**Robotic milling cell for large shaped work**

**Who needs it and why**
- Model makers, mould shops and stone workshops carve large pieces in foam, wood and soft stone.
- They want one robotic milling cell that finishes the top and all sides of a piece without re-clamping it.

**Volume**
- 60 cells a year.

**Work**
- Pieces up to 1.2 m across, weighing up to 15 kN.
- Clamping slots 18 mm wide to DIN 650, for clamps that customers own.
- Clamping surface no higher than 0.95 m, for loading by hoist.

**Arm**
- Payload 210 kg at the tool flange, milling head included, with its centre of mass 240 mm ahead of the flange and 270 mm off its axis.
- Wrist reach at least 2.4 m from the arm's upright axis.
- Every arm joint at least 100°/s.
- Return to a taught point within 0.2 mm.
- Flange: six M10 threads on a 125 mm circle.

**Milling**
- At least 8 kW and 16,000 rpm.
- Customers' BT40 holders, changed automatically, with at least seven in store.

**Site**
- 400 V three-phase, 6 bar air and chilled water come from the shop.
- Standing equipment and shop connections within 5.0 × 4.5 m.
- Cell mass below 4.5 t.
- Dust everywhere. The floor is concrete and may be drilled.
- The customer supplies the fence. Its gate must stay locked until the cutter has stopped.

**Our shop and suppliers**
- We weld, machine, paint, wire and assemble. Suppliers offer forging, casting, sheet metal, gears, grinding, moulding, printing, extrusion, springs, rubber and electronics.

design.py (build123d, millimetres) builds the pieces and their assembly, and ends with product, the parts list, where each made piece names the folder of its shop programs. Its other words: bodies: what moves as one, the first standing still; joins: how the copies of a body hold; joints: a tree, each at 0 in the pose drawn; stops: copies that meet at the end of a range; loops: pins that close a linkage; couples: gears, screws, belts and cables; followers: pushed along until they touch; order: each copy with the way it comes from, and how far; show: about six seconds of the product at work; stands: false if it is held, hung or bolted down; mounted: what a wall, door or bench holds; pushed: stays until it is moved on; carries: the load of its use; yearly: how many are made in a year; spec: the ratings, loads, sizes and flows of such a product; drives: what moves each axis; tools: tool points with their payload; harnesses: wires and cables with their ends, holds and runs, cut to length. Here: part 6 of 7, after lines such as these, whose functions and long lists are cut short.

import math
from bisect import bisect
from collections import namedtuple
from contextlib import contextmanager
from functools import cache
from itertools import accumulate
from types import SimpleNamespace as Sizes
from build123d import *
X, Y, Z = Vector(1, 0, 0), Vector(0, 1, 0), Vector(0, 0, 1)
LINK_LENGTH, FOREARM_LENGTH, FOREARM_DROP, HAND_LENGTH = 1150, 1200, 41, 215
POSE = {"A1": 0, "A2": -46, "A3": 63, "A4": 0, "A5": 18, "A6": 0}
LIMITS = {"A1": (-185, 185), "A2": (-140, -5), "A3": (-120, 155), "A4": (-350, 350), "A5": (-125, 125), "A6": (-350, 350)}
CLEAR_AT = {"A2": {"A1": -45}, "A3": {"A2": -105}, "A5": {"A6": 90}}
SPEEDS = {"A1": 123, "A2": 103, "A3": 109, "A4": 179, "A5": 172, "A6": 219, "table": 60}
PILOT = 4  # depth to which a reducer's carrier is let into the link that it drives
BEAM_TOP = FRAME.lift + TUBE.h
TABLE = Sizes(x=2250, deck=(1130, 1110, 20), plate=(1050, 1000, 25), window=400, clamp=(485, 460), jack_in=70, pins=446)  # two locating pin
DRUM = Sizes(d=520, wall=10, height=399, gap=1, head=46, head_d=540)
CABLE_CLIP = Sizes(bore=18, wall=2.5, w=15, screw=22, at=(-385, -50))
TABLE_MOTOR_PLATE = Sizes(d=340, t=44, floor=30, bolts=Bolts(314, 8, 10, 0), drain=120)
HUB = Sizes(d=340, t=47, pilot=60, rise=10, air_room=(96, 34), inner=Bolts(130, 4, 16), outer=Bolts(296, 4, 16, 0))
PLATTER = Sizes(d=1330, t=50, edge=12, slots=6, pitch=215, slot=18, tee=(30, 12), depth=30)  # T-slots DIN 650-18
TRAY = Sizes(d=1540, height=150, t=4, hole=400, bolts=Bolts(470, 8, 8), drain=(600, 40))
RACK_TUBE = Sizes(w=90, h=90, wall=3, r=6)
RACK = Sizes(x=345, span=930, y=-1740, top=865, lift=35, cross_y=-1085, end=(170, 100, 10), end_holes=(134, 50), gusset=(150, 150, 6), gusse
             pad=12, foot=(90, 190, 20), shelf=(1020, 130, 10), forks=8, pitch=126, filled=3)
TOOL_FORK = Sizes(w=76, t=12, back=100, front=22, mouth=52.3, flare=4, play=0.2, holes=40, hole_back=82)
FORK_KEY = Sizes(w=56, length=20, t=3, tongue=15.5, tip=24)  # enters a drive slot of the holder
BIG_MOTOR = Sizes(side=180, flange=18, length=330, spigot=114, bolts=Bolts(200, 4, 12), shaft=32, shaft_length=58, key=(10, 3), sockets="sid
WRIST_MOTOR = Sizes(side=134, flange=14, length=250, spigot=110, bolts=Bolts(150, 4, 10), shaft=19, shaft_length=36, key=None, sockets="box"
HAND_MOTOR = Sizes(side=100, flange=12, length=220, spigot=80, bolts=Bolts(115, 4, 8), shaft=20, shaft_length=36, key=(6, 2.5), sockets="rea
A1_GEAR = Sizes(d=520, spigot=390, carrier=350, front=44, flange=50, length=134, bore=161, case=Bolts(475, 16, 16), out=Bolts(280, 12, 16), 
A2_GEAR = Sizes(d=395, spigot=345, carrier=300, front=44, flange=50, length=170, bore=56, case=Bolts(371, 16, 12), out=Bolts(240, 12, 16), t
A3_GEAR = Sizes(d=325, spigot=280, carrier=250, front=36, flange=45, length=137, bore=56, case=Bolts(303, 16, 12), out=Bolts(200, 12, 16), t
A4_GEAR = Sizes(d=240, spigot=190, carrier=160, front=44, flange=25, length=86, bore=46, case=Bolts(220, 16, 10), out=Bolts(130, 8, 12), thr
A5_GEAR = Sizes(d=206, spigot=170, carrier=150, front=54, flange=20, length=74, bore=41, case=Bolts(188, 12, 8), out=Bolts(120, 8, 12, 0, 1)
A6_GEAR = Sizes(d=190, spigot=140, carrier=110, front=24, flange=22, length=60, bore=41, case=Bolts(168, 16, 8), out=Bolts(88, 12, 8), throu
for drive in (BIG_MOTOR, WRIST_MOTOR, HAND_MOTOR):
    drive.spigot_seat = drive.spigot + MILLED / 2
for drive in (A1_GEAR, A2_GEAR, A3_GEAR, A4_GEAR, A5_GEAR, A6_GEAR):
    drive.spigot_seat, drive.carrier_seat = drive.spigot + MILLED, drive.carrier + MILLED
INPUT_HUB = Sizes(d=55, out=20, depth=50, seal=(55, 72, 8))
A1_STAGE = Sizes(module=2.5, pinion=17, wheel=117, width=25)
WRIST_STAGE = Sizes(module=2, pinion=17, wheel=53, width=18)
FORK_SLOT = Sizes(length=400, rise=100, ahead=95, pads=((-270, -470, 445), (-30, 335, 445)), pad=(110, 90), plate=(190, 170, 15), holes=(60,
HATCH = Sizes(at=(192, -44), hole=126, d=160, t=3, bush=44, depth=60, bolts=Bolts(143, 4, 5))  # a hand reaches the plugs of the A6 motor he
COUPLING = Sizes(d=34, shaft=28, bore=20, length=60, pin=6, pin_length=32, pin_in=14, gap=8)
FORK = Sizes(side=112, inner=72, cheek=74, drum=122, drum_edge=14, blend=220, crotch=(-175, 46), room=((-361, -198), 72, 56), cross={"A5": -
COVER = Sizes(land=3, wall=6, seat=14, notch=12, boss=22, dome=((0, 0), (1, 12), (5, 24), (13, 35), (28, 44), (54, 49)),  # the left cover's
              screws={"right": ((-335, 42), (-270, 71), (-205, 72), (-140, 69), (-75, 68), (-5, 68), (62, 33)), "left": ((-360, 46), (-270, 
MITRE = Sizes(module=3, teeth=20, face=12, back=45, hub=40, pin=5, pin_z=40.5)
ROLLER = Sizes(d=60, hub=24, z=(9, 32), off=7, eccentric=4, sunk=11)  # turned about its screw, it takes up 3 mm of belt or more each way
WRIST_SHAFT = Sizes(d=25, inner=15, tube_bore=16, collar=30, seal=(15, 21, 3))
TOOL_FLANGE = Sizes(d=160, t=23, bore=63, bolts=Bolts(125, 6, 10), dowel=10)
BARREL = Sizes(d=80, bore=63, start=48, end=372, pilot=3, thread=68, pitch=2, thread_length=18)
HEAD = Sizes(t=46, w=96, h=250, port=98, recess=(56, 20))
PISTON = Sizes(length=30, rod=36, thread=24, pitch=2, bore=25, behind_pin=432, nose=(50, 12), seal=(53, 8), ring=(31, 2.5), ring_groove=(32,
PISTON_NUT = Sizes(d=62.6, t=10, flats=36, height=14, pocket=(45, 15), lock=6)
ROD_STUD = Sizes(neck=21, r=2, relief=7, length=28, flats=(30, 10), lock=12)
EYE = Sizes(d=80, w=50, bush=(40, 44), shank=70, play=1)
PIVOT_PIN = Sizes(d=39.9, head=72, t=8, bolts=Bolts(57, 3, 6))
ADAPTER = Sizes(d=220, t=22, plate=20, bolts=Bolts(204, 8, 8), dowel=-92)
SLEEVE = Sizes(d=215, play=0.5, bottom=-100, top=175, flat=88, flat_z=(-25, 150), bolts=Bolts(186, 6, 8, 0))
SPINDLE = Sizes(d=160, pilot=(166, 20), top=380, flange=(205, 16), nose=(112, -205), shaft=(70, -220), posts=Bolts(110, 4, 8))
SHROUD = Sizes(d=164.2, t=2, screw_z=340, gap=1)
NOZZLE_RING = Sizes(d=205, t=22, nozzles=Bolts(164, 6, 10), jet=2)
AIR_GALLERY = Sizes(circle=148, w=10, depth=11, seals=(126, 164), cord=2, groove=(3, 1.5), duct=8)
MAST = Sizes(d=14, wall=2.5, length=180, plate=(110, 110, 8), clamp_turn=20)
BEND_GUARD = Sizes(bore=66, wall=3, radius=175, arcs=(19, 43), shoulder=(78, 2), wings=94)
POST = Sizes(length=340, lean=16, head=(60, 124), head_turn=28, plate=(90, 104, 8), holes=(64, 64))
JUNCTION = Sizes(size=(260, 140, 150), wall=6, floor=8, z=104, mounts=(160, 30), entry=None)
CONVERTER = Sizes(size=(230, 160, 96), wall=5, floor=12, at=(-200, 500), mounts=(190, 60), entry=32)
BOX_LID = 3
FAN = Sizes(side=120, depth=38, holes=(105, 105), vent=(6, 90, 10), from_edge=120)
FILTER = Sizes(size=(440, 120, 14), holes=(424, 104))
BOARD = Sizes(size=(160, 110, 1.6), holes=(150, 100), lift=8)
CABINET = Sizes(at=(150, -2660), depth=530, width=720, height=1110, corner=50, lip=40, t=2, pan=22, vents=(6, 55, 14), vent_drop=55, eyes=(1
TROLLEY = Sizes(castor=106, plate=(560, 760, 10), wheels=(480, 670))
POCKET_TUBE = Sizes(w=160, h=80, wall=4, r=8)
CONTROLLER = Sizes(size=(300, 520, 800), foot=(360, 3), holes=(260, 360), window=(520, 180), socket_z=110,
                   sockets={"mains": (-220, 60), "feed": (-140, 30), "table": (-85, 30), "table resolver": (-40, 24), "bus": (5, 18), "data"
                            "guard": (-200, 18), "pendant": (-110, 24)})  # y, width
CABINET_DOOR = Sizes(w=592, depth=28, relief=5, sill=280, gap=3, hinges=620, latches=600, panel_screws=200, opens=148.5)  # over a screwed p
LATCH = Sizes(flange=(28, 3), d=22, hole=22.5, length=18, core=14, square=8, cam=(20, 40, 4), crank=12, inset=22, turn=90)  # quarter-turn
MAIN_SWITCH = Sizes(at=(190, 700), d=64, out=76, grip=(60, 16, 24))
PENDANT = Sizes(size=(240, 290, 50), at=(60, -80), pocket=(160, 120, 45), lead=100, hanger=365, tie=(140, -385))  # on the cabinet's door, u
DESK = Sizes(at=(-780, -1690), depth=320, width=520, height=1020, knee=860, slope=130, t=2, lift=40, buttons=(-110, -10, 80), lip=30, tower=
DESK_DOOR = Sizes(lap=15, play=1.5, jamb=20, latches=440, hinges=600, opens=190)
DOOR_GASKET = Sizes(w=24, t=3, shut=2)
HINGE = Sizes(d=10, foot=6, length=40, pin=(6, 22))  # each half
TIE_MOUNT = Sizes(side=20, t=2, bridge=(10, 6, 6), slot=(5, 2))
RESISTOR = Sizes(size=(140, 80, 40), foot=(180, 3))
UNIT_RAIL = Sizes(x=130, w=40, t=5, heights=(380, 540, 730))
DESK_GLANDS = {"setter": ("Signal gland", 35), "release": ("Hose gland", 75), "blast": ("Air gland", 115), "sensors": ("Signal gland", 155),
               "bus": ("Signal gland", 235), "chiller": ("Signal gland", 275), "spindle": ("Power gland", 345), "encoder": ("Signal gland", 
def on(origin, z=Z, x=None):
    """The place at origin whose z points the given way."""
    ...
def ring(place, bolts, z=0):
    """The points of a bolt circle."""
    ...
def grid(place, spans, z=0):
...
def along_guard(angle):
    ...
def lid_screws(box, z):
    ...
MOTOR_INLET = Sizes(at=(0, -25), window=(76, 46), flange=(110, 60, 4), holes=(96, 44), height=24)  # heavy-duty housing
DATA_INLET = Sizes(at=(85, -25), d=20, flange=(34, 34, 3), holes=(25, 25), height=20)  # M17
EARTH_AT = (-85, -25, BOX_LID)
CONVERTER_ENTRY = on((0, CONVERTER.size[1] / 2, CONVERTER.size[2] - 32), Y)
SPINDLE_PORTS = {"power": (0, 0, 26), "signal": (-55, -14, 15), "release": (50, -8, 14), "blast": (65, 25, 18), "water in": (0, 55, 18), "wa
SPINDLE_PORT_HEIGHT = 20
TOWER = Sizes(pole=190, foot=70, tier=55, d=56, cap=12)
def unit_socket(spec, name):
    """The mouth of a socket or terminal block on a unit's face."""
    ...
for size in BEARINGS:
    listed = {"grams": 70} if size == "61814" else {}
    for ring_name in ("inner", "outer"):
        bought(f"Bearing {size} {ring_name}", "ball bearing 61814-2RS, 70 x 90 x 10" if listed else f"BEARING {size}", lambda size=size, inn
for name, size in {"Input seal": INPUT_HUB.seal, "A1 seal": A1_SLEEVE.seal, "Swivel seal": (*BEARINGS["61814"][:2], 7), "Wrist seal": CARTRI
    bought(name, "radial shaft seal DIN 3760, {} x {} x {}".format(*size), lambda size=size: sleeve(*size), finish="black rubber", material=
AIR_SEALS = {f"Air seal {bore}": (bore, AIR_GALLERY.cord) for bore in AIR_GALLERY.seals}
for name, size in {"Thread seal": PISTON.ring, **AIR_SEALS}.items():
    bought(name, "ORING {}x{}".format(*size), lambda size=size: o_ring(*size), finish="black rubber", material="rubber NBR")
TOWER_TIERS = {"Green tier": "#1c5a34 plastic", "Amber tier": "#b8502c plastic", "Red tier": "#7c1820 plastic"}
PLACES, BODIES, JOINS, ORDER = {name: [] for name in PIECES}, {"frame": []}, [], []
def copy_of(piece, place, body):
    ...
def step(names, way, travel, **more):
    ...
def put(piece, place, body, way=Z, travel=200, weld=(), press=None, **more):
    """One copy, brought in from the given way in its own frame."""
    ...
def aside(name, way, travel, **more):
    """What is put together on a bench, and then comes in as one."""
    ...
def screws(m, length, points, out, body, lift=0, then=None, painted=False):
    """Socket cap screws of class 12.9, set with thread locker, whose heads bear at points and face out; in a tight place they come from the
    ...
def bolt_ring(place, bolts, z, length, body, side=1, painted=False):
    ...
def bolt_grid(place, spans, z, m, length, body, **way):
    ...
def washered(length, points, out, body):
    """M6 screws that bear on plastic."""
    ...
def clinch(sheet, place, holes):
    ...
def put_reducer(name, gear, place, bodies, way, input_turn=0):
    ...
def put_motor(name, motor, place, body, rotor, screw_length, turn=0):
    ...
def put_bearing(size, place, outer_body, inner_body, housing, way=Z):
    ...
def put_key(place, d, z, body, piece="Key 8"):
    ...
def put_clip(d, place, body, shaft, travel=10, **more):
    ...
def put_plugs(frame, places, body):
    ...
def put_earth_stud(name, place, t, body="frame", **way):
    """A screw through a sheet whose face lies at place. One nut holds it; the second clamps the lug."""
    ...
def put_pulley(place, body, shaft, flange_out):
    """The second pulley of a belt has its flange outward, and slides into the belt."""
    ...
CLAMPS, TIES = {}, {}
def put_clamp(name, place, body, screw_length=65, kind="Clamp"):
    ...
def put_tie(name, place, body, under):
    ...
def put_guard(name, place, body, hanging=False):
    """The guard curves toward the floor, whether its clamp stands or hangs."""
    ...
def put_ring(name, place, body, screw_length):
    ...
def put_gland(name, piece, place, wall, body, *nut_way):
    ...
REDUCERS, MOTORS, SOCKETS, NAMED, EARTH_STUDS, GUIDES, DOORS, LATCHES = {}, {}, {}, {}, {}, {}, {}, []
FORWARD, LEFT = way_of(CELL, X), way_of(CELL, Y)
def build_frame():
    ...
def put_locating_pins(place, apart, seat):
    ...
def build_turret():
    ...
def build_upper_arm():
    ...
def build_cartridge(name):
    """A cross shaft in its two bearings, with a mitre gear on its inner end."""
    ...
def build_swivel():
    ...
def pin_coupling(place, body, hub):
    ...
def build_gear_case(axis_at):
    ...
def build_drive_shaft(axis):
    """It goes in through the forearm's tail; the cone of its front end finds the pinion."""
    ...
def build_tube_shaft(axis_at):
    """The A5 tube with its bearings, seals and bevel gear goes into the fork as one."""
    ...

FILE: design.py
def build_wrist():
    axis_at = FORE * GEAR_CASE_AT
    ahead, left = way_of(WRIST, X), way_of(WRIST, Y)
    with aside("wrist", ahead, FOREARM_LENGTH):
        fork = put("Wrist fork", WRIST, "wrist")
        tube = build_tube_shaft(axis_at)
        unit = REDUCERS["A4"] = put_reducer("A4 reducer", A4_GEAR, FORE * A4_AT, ("forearm", "wrist", "A4 wheel"), -Z)
        bolt_ring(WRIST * A4_OUT, A4_GEAR.out, A4_GEAR.out.m + 2 - A4_GEAR.length, 90, "wrist", -1)
        put_key(axis_at, A4_SLEEVE.seat, WHEEL_Z["A4"] + WRIST_STAGE.width / 2, "A4 wheel", "Low key 12")
        put("A4 wheel", axis_at * Pos(0, 0, WHEEL_Z["A4"]), "A4 wheel", -Z, press=unit.input)
        put_clip(A4_SLEEVE.seat, axis_at * on((0, 0, WHEEL_Z["A4"]), -Z), "A4 wheel", unit.input, 40)
        put_key(axis_at, WRIST_SHAFT.d, A5_TUBE_KEYS[0], "A5 tube", "Low key 8")
        put("A5 wheel", axis_at * Pos(0, 0, WHEEL_Z["A5"]), "A5 tube", -Z, press=tube)
        put_clip(WRIST_SHAFT.d, axis_at * on((0, 0, WHEEL_Z["A5"]), -Z), "A5 tube", tube)
        gear = put("Pinned mitre gear", WRIST * on((FORK.cross["A6"], 0, 0), -X, Z), "A6 rotor", path=[list(ahead * MITRE_KEY), list(left * -160)])
        shaft = put("A6 shaft", axis_at, "A6 rotor", -Z, 400)
        put("Dowel 5", WRIST * Pos(FORK.cross["A6"] - MITRE.pin_z, 0, -MITRE.hub / 2), "A6 rotor", travel=150, press=gear)
        put_clip(WRIST_SHAFT.inner, WRIST * on((CROTCH_BEARING_X, 0, 0), -X), "A6 rotor", shaft, 30, way=-Z)
        put_bearing("6002", WRIST * on((CROTCH_BEARING_X, 0, 0), X), "wrist", "A6 rotor", fork)
        put_clip(WRIST_SHAFT.inner, axis_at * Pos(0, 0, A6_FRONT), "A6 rotor", shaft)
        put("End cap", WRIST * on((CROTCH_X, 0, 0), X), "wrist", travel=40, press=fork)
        put_plugs(WRIST, [FORK_PLUG], "wrist")
        for place in A5_BUFFERS:
            put("Buffer", WRIST * place, "wrist", travel=15)
        pin_coupling(axis_at * Pos(0, 0, A6_PIN_Z), "A6 rotor", put("Coupling", axis_at * Pos(0, 0, COUPLING.gap), "A6 rotor", -Z))
        build_gear_case(axis_at)
        bolt_ring(axis_at, A4_BACK_BOLTS, 0, 130, "forearm", -1)
        MOTORS["A6"] = put_motor("Hand motor", HAND_MOTOR, axis_at, "forearm", "A6 rotor", 30)
        build_swivel()
        unit = REDUCERS["A5"] = put_reducer("A5 reducer", A5_GEAR, WRIST * A5_AT, ("wrist", "swivel", "A5 input"), -Z)
        PLACES["A5 reducer carrier"][-1] = SWIVEL * A5_AT
        bolt_ring(WRIST * A5_AT, A5_GEAR.case, -A5_GEAR.length, 35, "wrist", -1)
        bolt_ring(SWIVEL * A5_AT, A5_GEAR.out, A5_GEAR.out.m + 2 - A5_GEAR.length, 80, "swivel", -1)
        put_key(WRIST * on((0, 0, 0), Y), WRIST_SHAFT.d, CROSS_SHAFT_KEYS[1], "A5 input")
        shaft_ends = {"A5 input": (WRIST * on((0, 0, 0), Y), "A5 input", unit.input), **{name: build_cartridge(name) for name in CARTRIDGE_PLACES}}
        JOINS.append([NAMED["swivel bearing"], "Pivot cartridge-1", "press"])  # a close push fit, in which the ring can float
        for axis, side, driven in (("A5", "left", "A5 input"), ("A6", "right", "A6 pivot")):
            put_pulley(*shaft_ends[axis + " cross"], False)
            put(axis + " belt", WRIST * CARTRIDGE_PLACES[axis + " cross"] * Pos(0, 0, CROSS_SHAFT_KEYS[1]), "wrist")
            put_pulley(*shaft_ends[driven], True)
            roller = WRIST * ROLLER_AT[axis]
            put("Tension roller", roller, "wrist")
            screws(8, 35, [(roller * Pos(0, 0, ROLLER.z[1] - ROLLER.sunk)).position], way_of(roller), "wrist")
            cover = WRIST * COVER_AT[side]
            put(side.capitalize() + " cover", cover, "wrist")
            screws(5, 25, [(cover * Pos(*p, COVER.seat)).position for p in COVER_SCREWS[side]], way_of(cover), "wrist", painted=True)
    heads = FORE * A4_AT * Pos(0, 0, -A4_GEAR.front - A4_GEAR.notch)
    for p in ring(heads, A4_GEAR.case):
        screws(A4_GEAR.case.m, 35, [p], ahead, "forearm", then=p - heads.position, painted=True)
    put_plugs(FORE, NOSE_PLUGS, "forearm")
    for axis, place in TAIL_MOTOR_AT.items():
        build_drive_shaft(axis)
        MOTORS[axis] = put_motor("Wrist motor", WRIST_MOTOR, FORE * place, "forearm", axis + " rotor", 30, 0 if SHAFT_SIDE[axis] > 0 else 90)


def build_counterbalance():
    with aside("counterbalance", way_of(BALANCER, -X), 600):
        barrel = put("Barrel", BALANCER, "cylinder")
        head_at = BALANCER * Pos(0, 0, BARREL.end)
        head = put("Cylinder head", head_at, "cylinder", weld=[barrel])
        put("Rod guide", head_at, "cylinder", -Z, 400, press=head)
        put("Rod seal", head_at * Pos(0, 0, HEAD.recess[1]), "cylinder", -Z, 400, press=head)
        piston_at = BALANCER * Pos(0, 0, BALANCER_LENGTH - PISTON.behind_pin)
        with aside("piston and rod", way_of(BALANCER, -Z), 600):
            put("Piston rod", piston_at, "rod")
            put("Thread seal", piston_at * Pos(0, 0, ROD_RING_Z), "rod", -Z)
            put("Piston", piston_at, "rod", -Z)
            put("Piston seal", piston_at * Pos(0, 0, PISTON_NUT.t), "rod", -Z)
            put("Piston nut", piston_at, "rod", -Z)
            put("Nut lock screw", piston_at * NUT_LOCK * Pos(0, 0, PISTON_NUT.lock), "rod", travel=20)
        put("Wiper", head_at * Pos(0, 0, HEAD.t - WIPER[2]), "cylinder", Z, 400, press=head)
        for piece, z, body, way in (("Rear eye", 0, "cylinder", -Z), ("Rod eye", BALANCER_LENGTH, "rod", Z)):
            eye = put(piece, BALANCER * Pos(0, 0, z), body, way)
            put("Eye bush", BALANCER * on((0, -EYE.w / 2, z), Y), body, press=eye)
        put("Eye lock screw", BALANCER * Pos(0, 0, BALANCER_LENGTH) * EYE_LOCK * Pos(0, 0, ROD_STUD.lock), "rod", travel=20)
        put("Breather", BALANCER * BREATHER_AT, "cylinder", travel=20)
        for port in HEAD_PORTS:
            put("Accumulator", head_at * on(port, -Z), "cylinder", travel=40)
        for piece, place in zip(("Pressure gauge", "Fill valve"), HEAD_PLUGS):
            put(piece, head_at * place, "cylinder", travel=20)
        for p in HOOD_SCREWS:
            put("Hood spacer", head_at * on(p, -Y), "cylinder")
        put("Hood", BALANCER * HOOD_AT, "cylinder")
        washered(110, [(head_at * Pos(p.X, HOOD_FACE, p.Z)).position for p in HOOD_SCREWS], way_of(BALANCER, -Y), "cylinder")
    for piece, place, body in (("Rear pin", COLUMN * REAR_PIN_AT, "column"), ("Crank pin", LINK * CRANK_PIN_AT, "link")):
        put(piece, place, body, -Z, 400)
        bolt_ring(place, PIVOT_PIN.bolts, -PIVOT_PIN.t, 20, body, -1)
    put_clip(EYE.bush[0], LINK * CRANK_PIN_AT * Pos(0, 0, CRANK_CLIP_Z), "link", "Crank pin-1", path=[list(way_of(LINK, Y) * 10), list(way_of(LINK) * 300)])


SLOT_AT = [COLUMN * pad for pad in SLOT_PADS]
POST_TOP = FORE * POST_AT * Pos(0, 0, POST.plate[2]) * Rot(0, -POST.lean, 0) * Pos(0, 0, POST.length)
POST_HEAD_AT = POST_TOP * Rot(0, 0, POST.head_turn)
JUNCTION_LID_AT = BASE * JUNCTION_AT * Pos(0, 0, JUNCTION.size[2])
BOARD_AT = COLUMN * CONVERTER_AT * Pos(0, 0, CONVERTER.floor + BOARD.lift)

def build_fittings():
    put("Eye bolt", COLUMN * Pos(COLUMN_EYE), "column", travel=30)
    for pad, side in zip(SLOT_AT, ("right", "left")):
        with aside(side + " fork slot", way_of(pad), 100):
            put("Fork slot", pad * SLOT_TUBE_AT, "column", weld=[put("Slot plate", pad, "column")])
        bolt_grid(pad, FORK_SLOT.holes, FORK_SLOT.plate[2], 12, 35, "column")
    box = COLUMN * CONVERTER_AT
    with aside("converter", Z, 500):
        put("Converter box", box, "column")
        put_gland("converter", "Bundle gland", box * CONVERTER_ENTRY * Pos(0, 0, -0.2), CONVERTER.wall + 0.75, "column", way_of(box) * 150)
        step([copy_of("Board spacer", on(p, way_of(box)), "column") for p in grid(box, BOARD.holes, CONVERTER.floor)], way_of(box), 100)
        put("Resolver board", BOARD_AT, "column")
        bolt_grid(BOARD_AT, BOARD.holes, BOARD.size[2], 3, 16, "column")
    bolt_grid(box, CONVERTER.mounts, CONVERTER.floor, 6, 25, "column", lift=115, then=FORWARD * -600)
    put("Junction box", BASE * JUNCTION_AT, "frame")
    bolt_grid(BASE * JUNCTION_AT * JUNCTION_WAY, JUNCTION.mounts, JUNCTION.floor, 8, 20, "frame")
    for name, place in zip(("tail", "column top", "column front"), [TAIL_CLAMP, *COLUMN_CLAMPS]):
        put_clamp(name, COLUMN * place, "column", kind="Conduit")
    for name, place, body in (("link foot", LINK * FOOT_CLAMP, "link"), ("elbow", FORE * ELBOW_CLAMP, "forearm"), ("forearm side", FORE * SIDE_CLAMP, "forearm")):
        put_clamp(name, place, body, kind="Conduit")
    hatch = FORE * HATCH_AT
    with aside("hatch", way_of(hatch), 40):
        put("Cable bush", hatch * Pos(0, 0, HATCH.t), "forearm", travel=30, press=put("Hatch", hatch, "forearm"))
    bolt_ring(hatch, HATCH.bolts, HATCH.t, 12, "forearm")
    with aside("connector panel", way_of(JUNCTION_LID_AT), 60):
        put("Junction lid", JUNCTION_LID_AT, "frame")
        for piece, spec in (("Motor inlet", MOTOR_INLET), ("Data inlet", DATA_INLET)):
            place = JUNCTION_LID_AT * Pos(*spec.at, BOX_LID)
            put(piece, place, "frame")
            bolt_grid(place, spec.holes, spec.flange[2], 3, 8, "frame")
        put_earth_stud("robot", JUNCTION_LID_AT * Pos(EARTH_AT), BOX_LID)
    screws(5, 12, [(JUNCTION_LID_AT * Pos(p)).position for p in lid_screws(JUNCTION, BOX_LID)], way_of(JUNCTION_LID_AT), "frame")
    lid = box * Pos(0, 0, CONVERTER.size[2])
    put("Converter lid", lid, "column", travel=40)
    screws(5, 12, [(lid * Pos(p)).position for p in lid_screws(CONVERTER, BOX_LID)], way_of(lid), "column")
    with aside("hose post", way_of(FORE), 100):
        foot = put("Post foot", FORE * POST_AT, "forearm")
        post = put("Hose post", POST_TOP * on((0, 0, -POST.length / 2), -Y, Z), "forearm", X, weld=[foot])
        put("Post head", POST_HEAD_AT, "forearm", weld=[post])
    bolt_grid(FORE * POST_AT, POST.holes, POST.plate[2], 8, 20, "forearm")


MAST_TOP = HEADSTOCK * Pos(0, 0, SPINDLE.top + MAST.length)


def build_spindle():
    """The spindle stands empty; it draws its tools from the rack."""
    put("Dowel 10", FLANGE * Pos(FLANGE_DOWEL) * Pos(0, 0, -18), "hand", press="Tool flange-1")
    put("Adapter", FLANGE, "hand")
    bolt_ring(FLANGE, TOOL_FLANGE.bolts, ADAPTER.t - 11, 30, "hand")
    bracket = FLANGE * Pos(0, 0, ADAPTER.t)
    put("Dowel 10", bracket * Pos(ADAPTER.dowel, 0, -18), "hand", press="Adapter-1")
    with aside("spindle bracket", way_of(FLANGE), 100):
        flange = put("Bracket flange", bracket, "hand")
        neck = put("Bracket neck", bracket * Pos(0, 0, ADAPTER.plate), "hand", weld=[flange])
        put("Spindle sleeve", HEADSTOCK, "hand", X, weld=[neck])
    bolt_ring(FLANGE, ADAPTER.bolts, 0, 40, "hand", -1)
    MOTORS["spindle"] = [copy_of("Spindle housing", HEADSTOCK, "hand"), copy_of("Spindle shaft", HEADSTOCK, "spindle")]
    step(MOTORS["spindle"], -way_of(HEADSTOCK), 550)
    ring_at = HEADSTOCK * Pos(0, 0, RING_TOP)
    with aside("nozzle ring", -way_of(HEADSTOCK), 200):
        put("Nozzle ring", ring_at, "hand")
        for seal in AIR_SEALS:
            put(seal, ring_at * Pos(0, 0, -AIR_GALLERY.groove[1] / 2), "hand", travel=10)
    bolt_ring(ring_at, SLEEVE.bolts, -NOZZLE_RING.t, 55, "hand", -1)
    for p in ring(ring_at, NOZZLE_RING.nozzles, -NOZZLE_RING.t):
        put("Nozzle", on(p, -way_of(HEADSTOCK)), "hand", travel=30)
    for place in SKIRT_SCREWS:
        screws(5, 8, [(ring_at * place).position], way_of(ring_at * place), "hand")
    put("Spindle shroud", HEADSTOCK * Pos(0, 0, SLEEVE.top) * Rot(0, 0, 120), "hand", travel=250)
    for out in SHROUD_WAYS:
        screws(5, 10, [(HEADSTOCK * Pos(out * SHROUD.d / 2 + Z * SHROUD.screw_z)).position], way_of(HEADSTOCK, out), "hand")
    step([copy_of("Mast post", on(p, way_of(HEADSTOCK)), "hand") for p in ring(HEADSTOCK, SPINDLE.posts, SPINDLE.top)], way_of(HEADSTOCK), 30)
    put("Mast plate", MAST_TOP, "hand")
    bolt_ring(MAST_TOP, SPINDLE.posts, MAST.plate[2], MAST.length + 20, "hand")
    rear, front = (SLOT_AT[0] * SLOT_TUBE_AT * place for place in SLOT_CLAMPS)
    put_guard("slot rear", rear * Rot(0, 0, 180), "column", hanging=True)
    put_ring("slot front", front * Rot(0, 0, 180), "column", 12)
    for name, place in zip(("link low", "link high"), LINK_CLAMPS):
        put_ring(name, LINK * place, "link", 16)
    put_guard("post", POST_HEAD_AT * Pos(0, 0, POST.plate[2]), "forearm")
    put_clamp("mast", MAST_TOP * MAST_CLAMP, "hand", 60)


TABLE_PLATE_AT = CELL * Pos(TABLE.x, 0, BEAM_TOP + TABLE.deck[2])
DRUM_AT = TABLE_PLATE_AT * Pos(0, 0, TABLE.plate[2])
CABLE_CLIP_AT = DRUM_AT * Pos(*CABLE_CLIP.at)
DRUM_HEAD_AT = DRUM_AT * Pos(0, 0, DRUM.height)
TABLE_MOTOR_AT = DRUM_HEAD_AT * Pos(0, 0, -TABLE_MOTOR_PLATE.t) * Rot(0, 0, 180)
TABLE_GEAR_AT = DRUM_HEAD_AT * Pos(0, 0, DRUM.head + seat_depth(A3_GEAR))


def build_table():
    put_locating_pins(TABLE_PLATE_AT, TABLE.pins, NAMED["deck"])
    with aside("table", Z, 100):
        foot = put("Table plate", TABLE_PLATE_AT, "frame")
        put("Drum head", DRUM_HEAD_AT, "frame", weld=[put("Drum", DRUM_AT, "frame", weld=[foot])])
        REDUCERS["table"] = put_reducer("A3 reducer", A3_GEAR, TABLE_GEAR_AT, ("frame", "platter", "table rotor"), Z, 180)
        bolt_ring(TABLE_GEAR_AT, A3_GEAR.case, -A3_GEAR.front - A3_GEAR.notch, 50, "frame")
        motor_plate = put("Motor plate", TABLE_MOTOR_AT, "frame", -Z, 500)
        bolt_ring(TABLE_MOTOR_AT, TABLE_MOTOR_PLATE.bolts, 0, 60, "frame", -1)
        put_plugs(TABLE_MOTOR_AT, [TABLE_DRAIN], "frame")
        put("Input seal", TABLE_MOTOR_AT * Pos(0, 0, A2_SEAL_DEPTH - INPUT_HUB.seal[2]), "frame", -Z, press=motor_plate)
        MOTORS["table"] = put_motor("Main motor", BIG_MOTOR, TABLE_MOTOR_AT, "frame", "table rotor", 35)
    # The clamp screws pull against the jacks, and so lock them.
    screws(20, 60, [(TABLE_PLATE_AT * Pos(*p, TABLE.plate[2])).position for p in TABLE_CLAMPS], Z, "frame")
    for length, spots in ((100, TABLE_JACKS), (80, TABLE_SIDE_JACKS)):
        screws(20, length, [(TABLE_PLATE_AT * Pos(*p, length)).position for p in spots], Z, "frame")
    put("Cable clip", CABLE_CLIP_AT, "frame", travel=30)
    screws(6, 12, [(TABLE_PLATE_AT * Pos(CABLE_CLIP_SCREW + Z * CABLE_CLIP.wall)).position], Z, "frame")
    tray = DRUM_HEAD_AT * Pos(0, 0, DRUM.head)
    with aside("tray", Z, 200):
        halves = []
        for piece, z, turn in (("Tray floor", 0, 0), ("Tray floor", 0, 180), ("Tray rim", TRAY.t, 45), ("Tray rim", TRAY.t, 225)):
            halves.append(put(piece, tray * Pos(0, 0, z) * Rot(0, 0, turn), "frame", weld=halves))
    bolt_ring(tray, TRAY.bolts, TRAY.t, 16, "frame")
    hub = TABLE_GEAR_AT * Pos(0, 0, -PILOT)
    put("Table hub", hub, "platter")
    bolt_ring(hub, A3_GEAR.out, HUB.t - 18, 55, "platter")
    platter = hub * Pos(0, 0, HUB.t)
    put("Platter", platter, "platter")
    for bolts in (HUB.inner, HUB.outer):
        bolt_ring(platter, bolts, PLATTER.t - 18, 55, "platter")
    put_plugs(hub, [TABLE_FILLER], "platter")


def build_rack():
    rack = CELL * Pos(RACK.x, RACK.y, 0)
    shelf = rack * Pos(0, RACK.shelf[1] / 2 - RACK_TUBE.w / 2, RACK.top)
    with aside("tool rack", -LEFT, 150):
        beam = put("Rack beam", rack * Pos(0, 0, RACK.top - RACK_TUBE.w / 2) * Rot(-90, 0, 0), "frame")
        posts, rails = [], []
        for side, end in zip((-1, 1), RACK_ENDS):
            corner = rack * Pos(side * RACK.span / 2, 0, 0)
            posts.append(put("Rack post", corner * on((0, 0, RACK.foot[2] + RACK_POST[1] / 2), Y * -side, Z), "frame", -X, weld=[beam]))
            put("Rack foot", corner, "frame", -Y, weld=posts[-1:])
            rails.append(put("Rack rail", corner * Pos(0, (RACK_TUBE.w + RACK_RAIL[1]) / 2, RACK_RAIL_Z) * Rot(0, 0, 90), "frame", X, weld=posts[-1:]))
            put("Rack end", CELL * end, "frame", -Z, weld=rails[-1:])
            put("Rack gusset", corner * on((-RACK.gusset[2] / 2, RACK_TUBE.w / 2, RACK.lift + RACK_TUBE.h), X, Y), "frame", Y, weld=[posts[-1], rails[-1]])
        for y, meets in ((RACK.y, posts), (RACK.cross_y, rails)):
            put("Rack tie", CELL * Pos(RACK.x, y, RACK_RAIL_Z), "frame", weld=meets)
        put("Rack shelf", shelf, "frame", weld=[beam])
    for end in RACK_ENDS:
        bolt_grid(CELL * end, RACK.end_holes, RACK.end[2], 10, 20, "frame")
    screws(16, 50, [(rack * Pos(side * RACK.span / 2, RACK_FOOT_JACK[1], 50)).position for side in (-1, 1)], Z, "frame")
    put_tie("rack", rack * on(((RACK.span + RACK_TUBE.w) / 2, RACK.gusset[0], RACK_RAIL_Z), X, Y), "frame", rails[1])
    forks = [put("Tool fork", shelf * place, "frame", travel=30) for place in FORK_PLACES]
    for place in FORK_PLACES:
        put("Fork key", shelf * place * Pos(0, 0, TOOL_FORK.t), "frame", travel=30)
    screws(6, 25, [(shelf * place * Pos(p + Z * (TOOL_FORK.t + FORK_KEY.t))).position for place in FORK_PLACES for p in FORK_SCREWS], Z, "frame")
    for k in range(RACK.forks - RACK.filled, RACK.forks):
        place = shelf * FORK_PLACES[k] * Pos(0, 0, (TOOL_FORK.t - TOOL_FORK.play * FLANK_SLOPE) / 2)
        holder = put("Tool holder", place, "frame", Y, 80)
        JOINS.append([holder, forks[k], "snap"])


TROLLEY_AT = CELL * Pos(*CABINET.at, TROLLEY.castor)
CABINET_AT = TROLLEY_AT * Pos(0, 0, TROLLEY.plate[2] + POCKET_TUBE.h)
CABINET_DOOR_AT, SOCKET_PANEL_AT = (CABINET_AT * on((-CABINET.depth / 2, 0, CABINET_PLATE + z), -X, -Y) for z in (CABINET_DOOR_Z, CABINET_DOOR.sill / 2))
PENDANT_AT = CABINET_DOOR_AT * Pos(PENDANT.at[0], PENDANT.at[1] + CABINET.t, CABINET_DOOR.depth + 2 * CABINET.t)
DESK_AT = CELL * on((DESK.at[0], DESK.at[1] + DESK.width / 2, DESK.lift), -Y)


def put_latches(door, places, reversed_cam=False):
    """The latches stand open, as when the door is hung; a quarter turn locks them. On a deep door the cam is turned over, so that it is cranked away from the door."""
    for place, level in zip(places, ("lower", "upper")):
        body, under = f"{door} {level} latch", -LATCH.length - LATCH.cam[2]
        unit = [copy_of("Latch housing", place, door), copy_of("Latch insert", place, body)]
        step(unit, way_of(place), 30)
        put("Latch nut", place * on((0, 0, -DESK.t), -Z, Y), door, travel=30)
        put("Latch cam", place * Rot(0, 0, LATCH.turn) * (on((0, 0, -LATCH.length), -Z) if reversed_cam else Pos(0, 0, under)), body, Z if reversed_cam else -Z, 30)
        screws(5, 12, [(place * Pos(0, 0, under)).position], -way_of(place), body)
        LATCHES.append(Sizes(body=body, door=door, place=place, unit=unit))


def hung(name, hinge_at):
    """A door is lowered onto its pins while it stands open, and swung shut."""
    return aside(name, Z, 0, turn={"at": list(hinge_at.position), "axis": list(Z), "angle": 90}, path=[list(Z * (HINGE.pin[1] + 2)), list(FORWARD * -100)])


def build_cabinet():
    walls = CABINET_AT * Pos(0, 0, CABINET_PLATE)
    with aside("cabinet", -LEFT, 300):
        trolley = put("Trolley plate", TROLLEY_AT, "frame")
        pockets = [put("Fork pocket", TROLLEY_AT * Rot(0, 0, turn) * Pos(0, (TROLLEY.plate[1] - POCKET_TUBE.w) / 2, TROLLEY.plate[2] + POCKET_TUBE.h / 2), "frame", weld=[trolley]) for turn in (0, 180)]
        floor = put("Cabinet floor", CABINET_AT, "frame", weld=pockets)
        sides = [clinch(put("Cabinet side", place, "frame", weld=[floor]), place, CABINET_SIDE_HOLES) for place in (walls, walls * Rot(0, 0, 180))]
        pan = walls * Pos(CABINET.depth / 2, 0, 0)
        back = clinch(put("Cabinet back", pan, "frame", X, weld=[floor, *sides]), pan, CABINET_BACK_HOLES)
        screws(5, 10, [(pan * Pos(h.at)).position for h in CABINET_BACK_HOLES], FORWARD, "frame")
        roof = walls * Pos(0, 0, CABINET.height)
        put("Cabinet roof", roof, "frame", weld=[back, *sides])
        for place in CABINET_HINGES:
            put("Hinge pin", CABINET_DOOR_AT * place * Rot(0, 0, -90), "frame", X, weld=sides[1:])
        step([copy_of("Eye bolt", roof * Pos(p) * Rot(0, 0, 70), "frame") for p in CABINET_EYES], Z, 30)
        step([copy_of("Castor", Pos(p) * Rot(0, 0, 160), "frame") for p in grid(TROLLEY_AT, TROLLEY.wheels)], -Z, 30)
        for x, y, _ in CABINET_EYES:
            put("Nut M12", roof * on((x, y, 0), -Z), "frame", path=[list(Z * -60), list(LEFT * -y), list(FORWARD * -600)])
        switch = CABINET_AT * CONTROLLER_AT * on((-CONTROLLER.size[0] / 2, *MAIN_SWITCH.at), -X)
        step([copy_of("Controller", CABINET_AT * CONTROLLER_AT, "frame"), copy_of("Main switch", switch, "frame")], -FORWARD, 450)
        screws(8, 16, grid(CABINET_AT * CONTROLLER_AT, CONTROLLER.holes, -CABINET_PLATE), -Z, "frame", lift=40, then=FORWARD * -600)
        put("Socket panel", SOCKET_PANEL_AT, "frame")
        bolt_grid(SOCKET_PANEL_AT, PANEL_SCREWS, CABINET.t, 5, 10, "frame")
        with hung("cabinet door", CABINET_DOOR_AT * CABINET_HINGES[0]):
            leaf = put("Cabinet door", CABINET_DOOR_AT, "cabinet door")
            pocket = CABINET_DOOR_AT * on((PENDANT.at[0] + PENDANT.pocket[0] / 2, PENDANT.at[1], CABINET_DOOR.depth), -X, Z)
            holder = put("Pendant pocket", pocket, "cabinet door", X, weld=[leaf])
            put("Pendant pocket", Pos(0, 0, PENDANT.hanger) * pocket, "cabinet door", X, weld=[leaf])
            for place in CABINET_HINGES:
                put("Hinge socket", CABINET_DOOR_AT * place, "cabinet door", X, weld=[leaf])
            put_tie("pendant tie", CABINET_DOOR_AT * on((*PENDANT.tie, CABINET_DOOR.depth), Z, Y), "cabinet door", leaf)
            put_latches("cabinet door", [CABINET_DOOR_AT * place for place in CABINET_LATCHES], True)
    DOORS["cabinet door"] = Sizes(hinge=CABINET_DOOR_AT * CABINET_HINGES[0], opens=CABINET_DOOR.opens, stop=[leaf, sides[1]])
    JOINS.append([put("Pendant", PENDANT_AT, "cabinet door", path=[list(Z * (PENDANT.pocket[2] + 10)), list(FORWARD * -300)]), holder, "rests"])


def build_desk():
    door = DESK_AT * DESK_DOOR_AT
    with aside("control box", -LEFT, 200):
        floor = put("Desk floor", DESK_AT, "frame")
        shell = put("Desk shell", DESK_AT, "frame", X, weld=[floor])
        sides = [put("Desk side", DESK_AT * Pos(0, 0, z), "frame", way, weld=[floor, shell]) for z, way in ((-DESK.t, -Z), (DESK.width, Z))]
        for y in UNIT_RAIL.heights:
            put("Unit rail", DESK_AT * on((UNIT_RAIL.x + UNIT_RAIL.t, y, DESK.width / 2), -X, Z), "frame", travel=DESK.depth, weld=sides)
        for side, place in zip(sides, JAMBS):
            put("Desk jamb", DESK_AT * place, "frame", -Y, 60, weld=[side])
        for place in HINGES:
            put("Hinge pin", door * place, "frame", X, weld=sides[1:])
        step([copy_of("Levelling foot", DESK_AT * on(p, Y), "frame") for p in DESK_FEET], -Z, 30)
        for p in DESK_FEET:
            put("Nut M10", DESK_AT * on(p + Y * DESK.t, Y), "frame", path=[list(Z * 200), list(FORWARD * -400)])
        for piece, place in zip(("Push button", "Stop button", "Push button"), BUTTON_PLACES):
            put(piece, DESK_AT * place, "frame", travel=60)
        tower = DESK_AT * TOWER_AT
        step([copy_of("Tower pole", tower, "frame"), *(copy_of(tier, tower * Pos(0, 0, TOWER.pole + TOWER.foot + k * TOWER.tier), "frame") for k, tier in enumerate([*TOWER_TIERS, "Tower cap"]))], Z, 60)
        for place in [*BUTTON_PLACES, TOWER_AT]:
            put("Panel nut", DESK_AT * place * on((0, 0, -DESK.t), -Z), "frame", travel=50)
        put_earth_stud("box", DESK_AT * on(DESK_EARTH + Y * DESK.t, Y), DESK.t, path=[list(Z * 200), list(FORWARD * -400)])
        for name in ("box tie", "earth tie"):
            put_tie(name, DESK_AT * LOOP_TIES[name], "frame", sides[1])
        put("Braking resistor", DESK_AT * RESISTOR_AT, "frame", travel=DESK.depth)
        bolt_grid(DESK_AT * RESISTOR_AT, RESISTOR_HOLES, RESISTOR.foot[1], 5, 10, "frame", lift=DESK.depth)
        for piece, unit, inward_way in (("Inverter", INVERTER, LEFT), ("IO unit", IO_UNIT, -LEFT)):
            put(piece, DESK_AT * unit.at, "frame", path=[list(inward_way * DESK_DOOR.jamb), list(FORWARD * -DESK.depth)])
            bolt_grid(DESK_AT * unit.at, unit.holes, unit.foot[1], 5, 10, "frame", lift=DESK.depth)
        for name, place in GLAND_PLACES.items():
            put_gland(name + " gland", DESK_GLANDS[name][0], DESK_AT * place, DESK.t, "frame", Z * 200 - LEFT * DESK_DOOR.jamb, FORWARD * -300)
    with hung("box door", door * HINGES[0]):
        leaf = put("Desk door", door * DOOR_INSIDE.inverse(), "box door")
        knuckles = [put("Hinge socket", door * place * Rot(0, 0, 90), "box door", X, weld=[leaf]) for place in HINGES]
        JOINS.append([put("Door gasket", door * Pos(0, 0, -DOOR_GASKET.t), "box door", -Z), leaf, "glue"])
        put_tie("door tie", DESK_AT * LOOP_TIES["door tie"], "box door", leaf)
        put("Fan", door * FAN_AT, "box door", -Z)
        bolt_grid(door * FAN_AT, FAN.holes, DESK.t, 4, 12, "box door")
        put("Air filter", door * FILTER_AT, "box door", -Z)
        bolt_grid(door * FILTER_AT, FILTER.holes, DESK.t, 4, 12, "box door")
        put_earth_stud("door", door * on(DOOR_EARTH - Z * DESK.t, -Z), DESK.t, "box door")
        put_latches("box door", [door * place for place in DESK_LATCHES])
    DOORS["box door"] = Sizes(hinge=door * HINGES[0], opens=DESK_DOOR.opens, stop=[knuckles[0], sides[1]])


# Every gear room runs in oil, which is changed at its plugs. Flange sealant closes the machined joints of gear rooms, cartridges, covers and boxes
for stage in (build_frame, build_table, build_turret, build_upper_arm, build_wrist, build_counterbalance, build_fittings, build_rack, build_cabinet, build_desk, build_spindle):
    stage()


# ================================================================ joints and drives
def hinge(name, carried_on, moves, place, way=Z, **more):
    if name in LIMITS:
        more["range"] = [limit - POSE[name] for limit in LIMITS[name]]
    if name in CLEAR_AT:
        more["after"] = {axis: angle - POSE[axis] for axis, angle in CLEAR_AT[name].items()}
    return {"name": name, "type": "hinge", "on": carried_on, "moves": moves, "at": list(place.position), "axis": list(way_of(place, way)), **more}


JOINTS = [
    hinge("A1", "frame", "column", COLUMN), hinge("A2", "column", "link", COLUMN * A2_AT, -Z), hinge("A3", "link", "forearm", FORE * A3_AT, -Z),
    hinge("A4", "forearm", "wrist", FORE * A4_AT), hinge("A5", "wrist", "swivel", WRIST, Y), hinge("A6", "swivel", "hand", FLANGE),
    hinge("table", "frame", "platter", TABLE_GEAR_AT), hinge("spindle", "hand", "spindle", HEADSTOCK),
    *(hinge(body, carried_on, body, place, way) for body, carried_on, place, way in (
        ("A1 wheel", "column", COLUMN * A1_AT, -Z), ("A1 rotor", "column", COLUMN * A1_MOTOR_AT, -Z), ("A2 rotor", "column", COLUMN * A2_MOTOR_AT, -Z),
        ("A3 rotor", "forearm", FORE * A3_MOTOR_AT, Z), ("A4 wheel", "forearm", FORE * A4_AT, Z), ("A4 rotor", "forearm", FORE * TAIL_MOTOR_AT["A4"], Z),
        ("A5 input", "wrist", WRIST * A5_AT, -Z), ("A5 cross", "wrist", WRIST * CARTRIDGE_PLACES["A5 cross"], Z), ("A5 tube", "wrist", WRIST * A4_OUT, -Z),
        ("A5 rotor", "forearm", FORE * TAIL_MOTOR_AT["A5"], -Z), ("A6 input", "swivel", SWIVEL * A6_AT, Z), ("A6 pivot", "swivel", WRIST * CARTRIDGE_PLACES["A6 pivot"], Z),
        ("A6 cross", "wrist", WRIST * CARTRIDGE_PLACES["A6 cross"], Z), ("A6 rotor", "wrist", FORE * GEAR_CASE_AT, -Z), ("table rotor", "frame", TABLE_MOTOR_AT, Z))),
    hinge("balancer swing", "column", "cylinder", BALANCER, Y),
    {"name": "drag stop", "type": "hinge", "on": "frame", "moves": "drag stop", "at": list((BASE * DRAG_STOP_AT).position), "axis": list(Z), "range": [-DRAG_TRAVEL, DRAG_TRAVEL]},
    {"name": "balancer stroke", "type": "slide", "on": "cylinder", "moves": "rod", "at": list(BALANCER.position), "axis": list(way_of(BALANCER)),
     "range": [end + PISTON.behind_pin - BALANCER_LENGTH for end in (BARREL_FLOOR, BARREL_MOUTH - PISTON.length)]},
    *(hinge(name, "frame", name, door.hinge, range=[0, door.opens], holds_by="hand") for name, door in DOORS.items()),
    *(hinge(latch.body, latch.door, latch.body, latch.place, range=[-LATCH.turn, 0], holds_by=latch.unit) for latch in LATCHES),
]


def reducer_couple(axis, follower, gear):
    unit = REDUCERS[axis]
    return {"follows": follower, "drive": axis, "ratio": gear.ratio, "between": [unit.input, unit.carrier], "unit": True}


def mesh(follower, driver, ratio, *between):
    return {"follows": follower, "drive": driver, "ratio": -ratio, "between": list(between)}


WRIST_RATIO = WRIST_STAGE.wheel / WRIST_STAGE.pinion

# The A5 rotor also turns with A4, and the A6 train with both A4 and A5; each is listed with its own axis only
COUPLES = [
    reducer_couple("A1", "A1 wheel", A1_GEAR), mesh("A1 rotor", "A1 wheel", A1_STAGE.wheel / A1_STAGE.pinion, "A1 pinion-1", "A1 wheel-1"),
    reducer_couple("A2", "A2 rotor", A2_GEAR), reducer_couple("A3", "A3 rotor", A3_GEAR), reducer_couple("table", "table rotor", A3_GEAR),
    reducer_couple("A4", "A4 wheel", A4_GEAR), mesh("A4 rotor", "A4 wheel", WRIST_RATIO, "A4 pinion-1", "A4 wheel-1"),
    reducer_couple("A5", "A5 input", A5_GEAR),
    {"follows": "A5 cross", "drive": "A5 input", "between": [NAMED["A5 cross pulley"], NAMED["A5 input pulley"]], "belt": "A5 belt-1"},
    mesh("A5 tube", "A5 cross", 1, NAMED["A5 tube gear"], NAMED["A5 cross gear"]), mesh("A5 rotor", "A5 tube", WRIST_RATIO, "A5 pinion-1", "A5 wheel-1"),
    reducer_couple("A6", "A6 input", A6_GEAR), mesh("A6 pivot", "A6 input", 1, NAMED["A6 pivot gear"], NAMED["A6 input gear"]),
    {"follows": "A6 cross", "drive": "A6 pivot", "between": [NAMED["A6 cross pulley"], NAMED["A6 pivot pulley"]], "belt": "A6 belt-1"},
    mesh("A6 rotor", "A6 cross", 1, "Pinned mitre gear-1", NAMED["A6 cross gear"]),
]
# Rated and peak N m at the joint: the motor through its gearing at 80%, or the reducer's own rating if that is less.
TORQUES = {"A1": (4500, 12000), "A2": (6000, 13800), "A3": (4900, 12000), "A4": (1400, 3500), "A5": (1225, 3060), "A6": (730, 1950), "table": (4400, 12000)}
DRIVES = [{"joint": axis, "by": MOTORS[axis], "rated": rated, "peak": peak, "speed": SPEEDS[axis], "brake": True, **{"A5": {"with": "A4"}, "A6": {"with": "A4"}}.get(axis, {})}
          for axis, (rated, peak) in TORQUES.items()]  # the A6 motor turns with A5 too
DRIVES.append({"joint": "spindle", "by": MOTORS["spindle"], "rated": 12, "peak": 15, "speed": 18000 * 6, "brake": False})


# ================================================================ wiring
# Rails: 400 V 3~ 40 A from the mains, through the controller's main switch and fuses to its seven drives and (20 A) to the inverter;
#   24 V 10 A from the controller's supply, with a 2 A fuse there for each brake, the resolver board, the IO unit, pendant and guard;
#   12 V and 3.3 V are made on the resolver board.
# A1 to A6 motors and brakes: controller drives and brake outputs, motor cable, motor inlet, arm cable set (A1 12 A, A2 and A3 13 A, then 7 A and 5 A; brakes 1 A).
# A1 to A6 resolvers and thermistors: arm cable set, resolver board, data inlet, data cable, controller.
# Table motor, brake and resolver: seventh drive, table cables. Spindle: inverter, dress hose (18 A); its sensors and the tool setter: IO unit.
# Spindle encoder: dress hose, inverter (5 V). For a tool change the IO unit sets ORIENT; the inverter holds the drive keys in line with the fork key, within 0.1 degrees, and answers ORIENTED.
# Buttons, signal tower and the fan of the control box: IO unit, panel loom (0.5 A).
# Stop button: two channels to the IO unit, which stops the controller's drives over the bus cable and starts the inverter's safe stop 1:
#   it brakes the spindle into the resistor (14 kJ in 2 s, 14 A) and takes the torque off after 3 s.
# Pendant (stop button, enabling switch, mode key) and the gate switch of the site's fence: two channels each to the controller's safety board.
# The gate's lock shuts by its spring. The safety board unlocks it (0.3 A) only while the spindle reports STOPPED and the drives are off, and lets nothing start until it reads LOCKED twice.
# Air, 6 bar from the shop: valve terminal, dress hose, then the tool release, or the duct of the spindle, nozzle ring and nozzles (3 bar there).
# Water, 4 l/min from the shop's chiller, loses 0.8 bar in the hoses; the chiller's flow switch stops the spindle through the IO unit.
def spots(frame, *points):
    return [list((frame * Pos(p)).position) for p in points]


def plug(copy, by, place, **more):
    return {"on": copy, "by": by, "at": list(place.position), "out": list(way_of(place)), "row": list(way_of(place, X)), **more}


def holds(*names):
    return {name: {"by": CLAMPS[name].saddle, "at": list(CLAMPS[name].place.position), "along": list(way_of(CLAMPS[name].place, X))} for name in names}


def ties(*names, d=7):
    return {name: {"tie": TIES[name].mount, **breakout(TIES[name].place, (0, 0, TIE_MOUNT.bridge[2] + d / 2), X)} for name in names}


def breakout(frame, at, along):
    return {"at": spots(frame, at)[0], "along": list(way_of(frame, Vector(along).normalized()))}


def run(start, length, end, frame=HERE, *points, cover=None):
    via = [start, length, *spots(frame, *points), end]
    return {"via": via, "cover": cover} if cover else via


def cable(kind, start, end, nets, amps, axis=""):
    """Its cores go pin to pin; amps is one current, or one for each core."""
    colours = iter(("brown", "black", "grey", "white", "blue", "red", "yellow", "pink") * 5)
    currents = amps if isinstance(amps, list) else [amps] * len(nets)
    return {"kind": kind, "from": start, "to": end,
            "cores": [["PE", str(k + 1), str(k + 1), "green-yellow"] if net == "PE" else [net.format(axis), str(k + 1), str(k + 1), next(colours), a] for k, (net, a) in enumerate(zip(nets, currents))]}


MOTOR_NETS = ("{}_U", "{}_V", "PE", "{}_BRAKE", "{}_BRAKE_RETURN", "{}_W")
# On every M23 power plug pin 3 is the leading earth contact, and the phases lie on 1, 2 and 6.
FEED_CORES = [["L1", "1", "1", "brown", 20], ["L2", "2", "2", "black", 20], ["L3", "6", "3", "grey", 20], ["PE", "3", "4", "green-yellow"]]
RESOLVER_NETS = ("EXC_P", "EXC_N", "{}_SIN", "VMID", "{}_COS", "VMID", "{}_TEMP", "GND")
DATA_NETS = ("+24V", "GND", "TX_P", "TX_N", "RX_P", "RX_N")
GATE_NETS = ("GATE_TEST_A", "GATE_A", "GATE_TEST_B", "GATE_B", "LOCKED_A", "LOCKED_B", "UNLOCK", "GND")
MOTOR_AMPS = {"A1": 12, "A2": 13, "A3": 13, "A4": 7, "A5": 7, "A6": 5, "table": 12}
SIGNAL_CABLE, SPINDLE_CABLE, CONDUIT, DRESS_HOSE = "8x0.14 screened robot cable", "4x4 screened robot cable", "conduit 40", "conduit 36"


def motor_currents(axis):
    return [1 if "BRAKE" in net else MOTOR_AMPS[axis] for net in MOTOR_NETS]


def motor_plugs(axis):
    stator = MOTORS[axis][0]
    return {f"{axis} {name}": plug(stator, by, mouth, keyed="by its length and label") for name, by, mouth in zip(("motor", "resolver"), ("M23 6", "M17 8"), SOCKETS[stator])}


def resolver_cable(axis, converter):
    return cable(SIGNAL_CABLE, converter, axis + " resolver", RESOLVER_NETS, 0.05, axis=axis)


def motor_cores(axis, first_pin):
    """Loose fine-stranded cores, which bear the twist of A1. Their crimped contacts pass the base one by one, and then latch in the inlet."""
    def size(net):
        return 0.5 if "BRAKE" in net else 2.5 if MOTOR_AMPS[axis] > 8 else 1.5

    return [[net.format(axis), f"motor inlet.{first_pin + k}", f"{axis} motor.{k + 1}", f"{size(net)} mm2 flex 600 V {'green-yellow' if net == 'PE' else 'black'}", *[amps] * (net != "PE")]
            for k, (net, amps) in enumerate(zip(MOTOR_NETS, motor_currents(axis)))]


def hose(start, end, d=12, bore=8):
    return {"kind": f"PU hose {d}x{bore}", "d": d, "from": start, "to": end}


def earth_lug(name, way):
    stud = EARTH_STUDS[name]
    return plug(stud.stud, "ring M8", stud.place * on((0, 0, 0), way, Z), after=stud.nut)


def controller_plug(name, by, **more):
    return plug("Controller-1", by, CABINET_AT * CONTROLLER_AT * unit_socket(CONTROLLER, name), **more)


def desk_plug(unit, name, by, **more):
    return plug("Inverter-1" if unit is INVERTER else "IO unit-1", by, DESK_AT * unit.at * unit_socket(unit, name), **more)


def inlet_face(spec, outside):
    return JUNCTION_LID_AT * (Pos(*spec.at, BOX_LID + spec.height) if outside else on((*spec.at, -8), -Z))


def spindle_plug(name, by, **more):
    return plug("Spindle housing-1", by, HEADSTOCK * Pos(*SPINDLE_PORTS[name][:2], SPINDLE.top + SPINDLE_PORT_HEIGHT), after="Spindle shroud-1", **more)


def over_floor(lane, socket, down, up, *drop):
    """From the pedestal's rear, between control box and rack, to the controller; where it lies on the floor, the cable wears a sleeve."""
    y = CABINET.at[1] + CONTROLLER.sockets[socket][0]
    start, end = Vector(lane - 820, -560, 28), Vector(lane - 370, -2010, 28)
    return {"holds": {"sleeve start": breakout(CELL, start, end - start), "sleeve end": breakout(CELL, end, -Y)},
            "runs": [run("robot", down, "sleeve start", CELL, *drop), run("sleeve start", 1520, "sleeve end", cover="sleeve"), run("sleeve end", up, "cabinet", CELL, (lane - 400, y + 150, 100), (-280, y + 10, 290))]}


def box_to_cabinet(unit, name, lane, lengths):
    """Round the control box, and on in a sleeve."""
    return {"holds": {**holds(name + " gland"), "sleeve start": breakout(CELL, (lane - 1060, lane - 2100, 20), (1, -1, 0))},
            "runs": [to_gland(unit, lengths[0], name), run(name + " gland", lengths[1], "sleeve start", CELL, (lane - 1110, -1950, 50)), run("sleeve start", lengths[2], "cabinet", cover="sleeve")]}


ARM_HARNESS = {
    "name": "Arm cable set", "after": CLAMPS["forearm side"].screw,
    "ends": {"motor inlet": plug("Motor inlet-1", "lead", inlet_face(MOTOR_INLET, False), pitch=2), "data inlet": plug("Data inlet-1", "lead", inlet_face(DATA_INLET, False), pitch=1.5),
             **{f"J{k}": {"board": "Resolver board-1", "ref": f"J{k}", "fitted_in_place": True, "keyed": "by its label"} for k in range(1, 8)},
             **{name: end for axis in LIMITS for name, end in motor_plugs(axis).items()}},
    "holds": {**holds("base", "tail", "converter", "column top", "column front", "link foot", "elbow", "forearm side"),
              "shoulder": breakout(COLUMN, (0, -59, 730), Z), "arm tail": breakout(FORE, (-130, 190, -150), -X)},
    "runs": [run("motor inlet", 380, "base", BASE, (-510, 25, 110), (-440, 0, 69), cover="ties"), run("data inlet", 395, "base", BASE, (-450, -14, 72)),
             run("base", 835, "tail", BASE, (-60, 0, 66), (5, 0, 160), (0, -10, 345), cover=CONDUIT), run("tail", 62, "shoulder", cover=CONDUIT),
             run("shoulder", 455, "converter", COLUMN, (-100, -50, 830), (-200, -40, 730), cover="braid"), *(run("converter", 155 + 5 * abs(k - 4), f"J{k}") for k in range(1, 8)),
             run("shoulder", 620, "A1 motor", COLUMN, (-90, 10, 850), (-280, 150, 770), cover="sleeve"), run("shoulder", 525, "A1 resolver", COLUMN, (-80, 10, 820), (-240, 120, 750)),
             run("shoulder", 695, "A2 motor", COLUMN, (50, 100, 900), (230, 240, 950), cover="sleeve"), run("shoulder", 625, "A2 resolver", COLUMN, (50, 110, 870), (230, 240, 920)),
             run("shoulder", 530, "column top", COLUMN, (50, -90, 890), (200, -160, 975), cover=CONDUIT), run("column top", 495, "column front", COLUMN, (567, -170, 892), cover=CONDUIT),
             run("column front", 1110, "link foot", COLUMN, (570, -190, 455), (380, -250, 370), (215, -330, 420), cover=CONDUIT),
             run("link foot", 1840, "elbow", LINK, (200, -375, 0), (700, -330, 0), (1020, -290, 0), (1150, -370, -10), (1260, -430, -110), (1355, -310, -205), cover=CONDUIT),
             run("elbow", 470, "forearm side", FORE, (320, -20, 135), (335, 125, 105), cover=CONDUIT),
             run("forearm side", 625, "A3 motor", FORE, (270, 230, -200), (90, 360, -270), cover="sleeve"), run("forearm side", 555, "A3 resolver", FORE, (270, 240, -180), (100, 360, -240)),
             run("forearm side", 490, "A6 motor", FORE, (270, 205, -100), (190, 120, -50), (210, 10, -44), cover="sleeve"), run("forearm side", 460, "A6 resolver", FORE, (270, 195, -90), (196, 120, -38), (220, 40, -41)),
             run("forearm side", 550, "arm tail", FORE, (200, 180, -150), cover="braid"),
             run("arm tail", 600, "A4 motor", FORE, (-250, 215, -220), (-300, 160, -315), cover="sleeve"), run("arm tail", 570, "A4 resolver", FORE, (-250, 200, -200), (-310, 150, -285)),
             run("arm tail", 655, "A5 motor", FORE, (-270, 220, -60), (-300, 210, 90), cover="sleeve"), run("arm tail", 650, "A5 resolver", FORE, (-280, 200, -60), (-320, 180, 90))],
    "wires": [core for k, axis in enumerate(LIMITS) for core in motor_cores(axis, 6 * k + 1)],
    "cables": [cable(SIGNAL_CABLE, "data inlet", "J7", DATA_NETS, 0.3), *(resolver_cable(axis, f"J{k + 1}") for k, axis in enumerate(LIMITS))],
}


def to_gland(end, length, name):
    return run(end, length, name + " gland", DESK_AT, (10, 140, DESK_GLANDS[name][1]))


def through_ring(name):
    """Where the hose enters a ring, passes it and leaves it."""
    return spots(CELL.inverse() * GUIDES[name], *((x, 0, 0) for x in (-70, 0, 70)))


def through_guard(name):
    before, after = BEND_GUARD.arcs
    return [spots(CELL.inverse() * GUIDES[name] * along_guard(angle), (x, 0, 0))[0] for angle, x in ((-before, -50), (-before, 0), (after / 4, 0), (after, 0), (after, 50))]


AIR_LINES, SERVICES = ("release", "blast"), ("water in", "water out")
# The hose is clamped at the floor frame and on the mast, and slides and turns in two guards and three rings between them. With A4 and A6 both at 350 it lies twice round the wrist,
# which takes 1.2 m from the loops of the arm and from the spare loop; the weight of the length that hangs behind the column draws it back.
HOSE_LENGTH = 10000
SPARE_LOOP = ((-680, 100, 130), (-700, 400, 400), (-740, 480, 800), (-660, 330, 1080), (-480, 310, 1080), (-380, 450, 1080), (-480, 590, 1080), (-680, 620, 1040), (-790, 640, 750), (-800, 540, 400),
              (-810, 330, 200), (-810, 30, 170), (-790, -250, 260), (-775, -440, 460), (-760, -530, 740), (-750, -570, 1100))  # laid loose over the pedestal's rear left corner
SHOULDER_LOOP = ((-120, -575, 1460), (20, -570, 1380), (220, -560, 1350), (390, -545, 1470), (430, -530, 1700))
ELBOW_ARCH = ((1070, -440, 2600), (1000, -320, 2830), (1140, -130, 2950))
LAST_SPAN = ((1700, 130, 2830), (1850, 60, 2590), (2130, -40, 2470), (2440, -60, 2490))
HOSE_WAY = (*SPARE_LOOP, *through_guard("slot rear")[::-1], *through_ring("slot front")[:0:-1], *SHOULDER_LOOP, *through_ring("link low"), *through_ring("link high"), *ELBOW_ARCH,
            *through_guard("post"), *LAST_SPAN)
MAST_HEAD = HEADSTOCK * Rot(0, 0, MAST.clamp_turn)
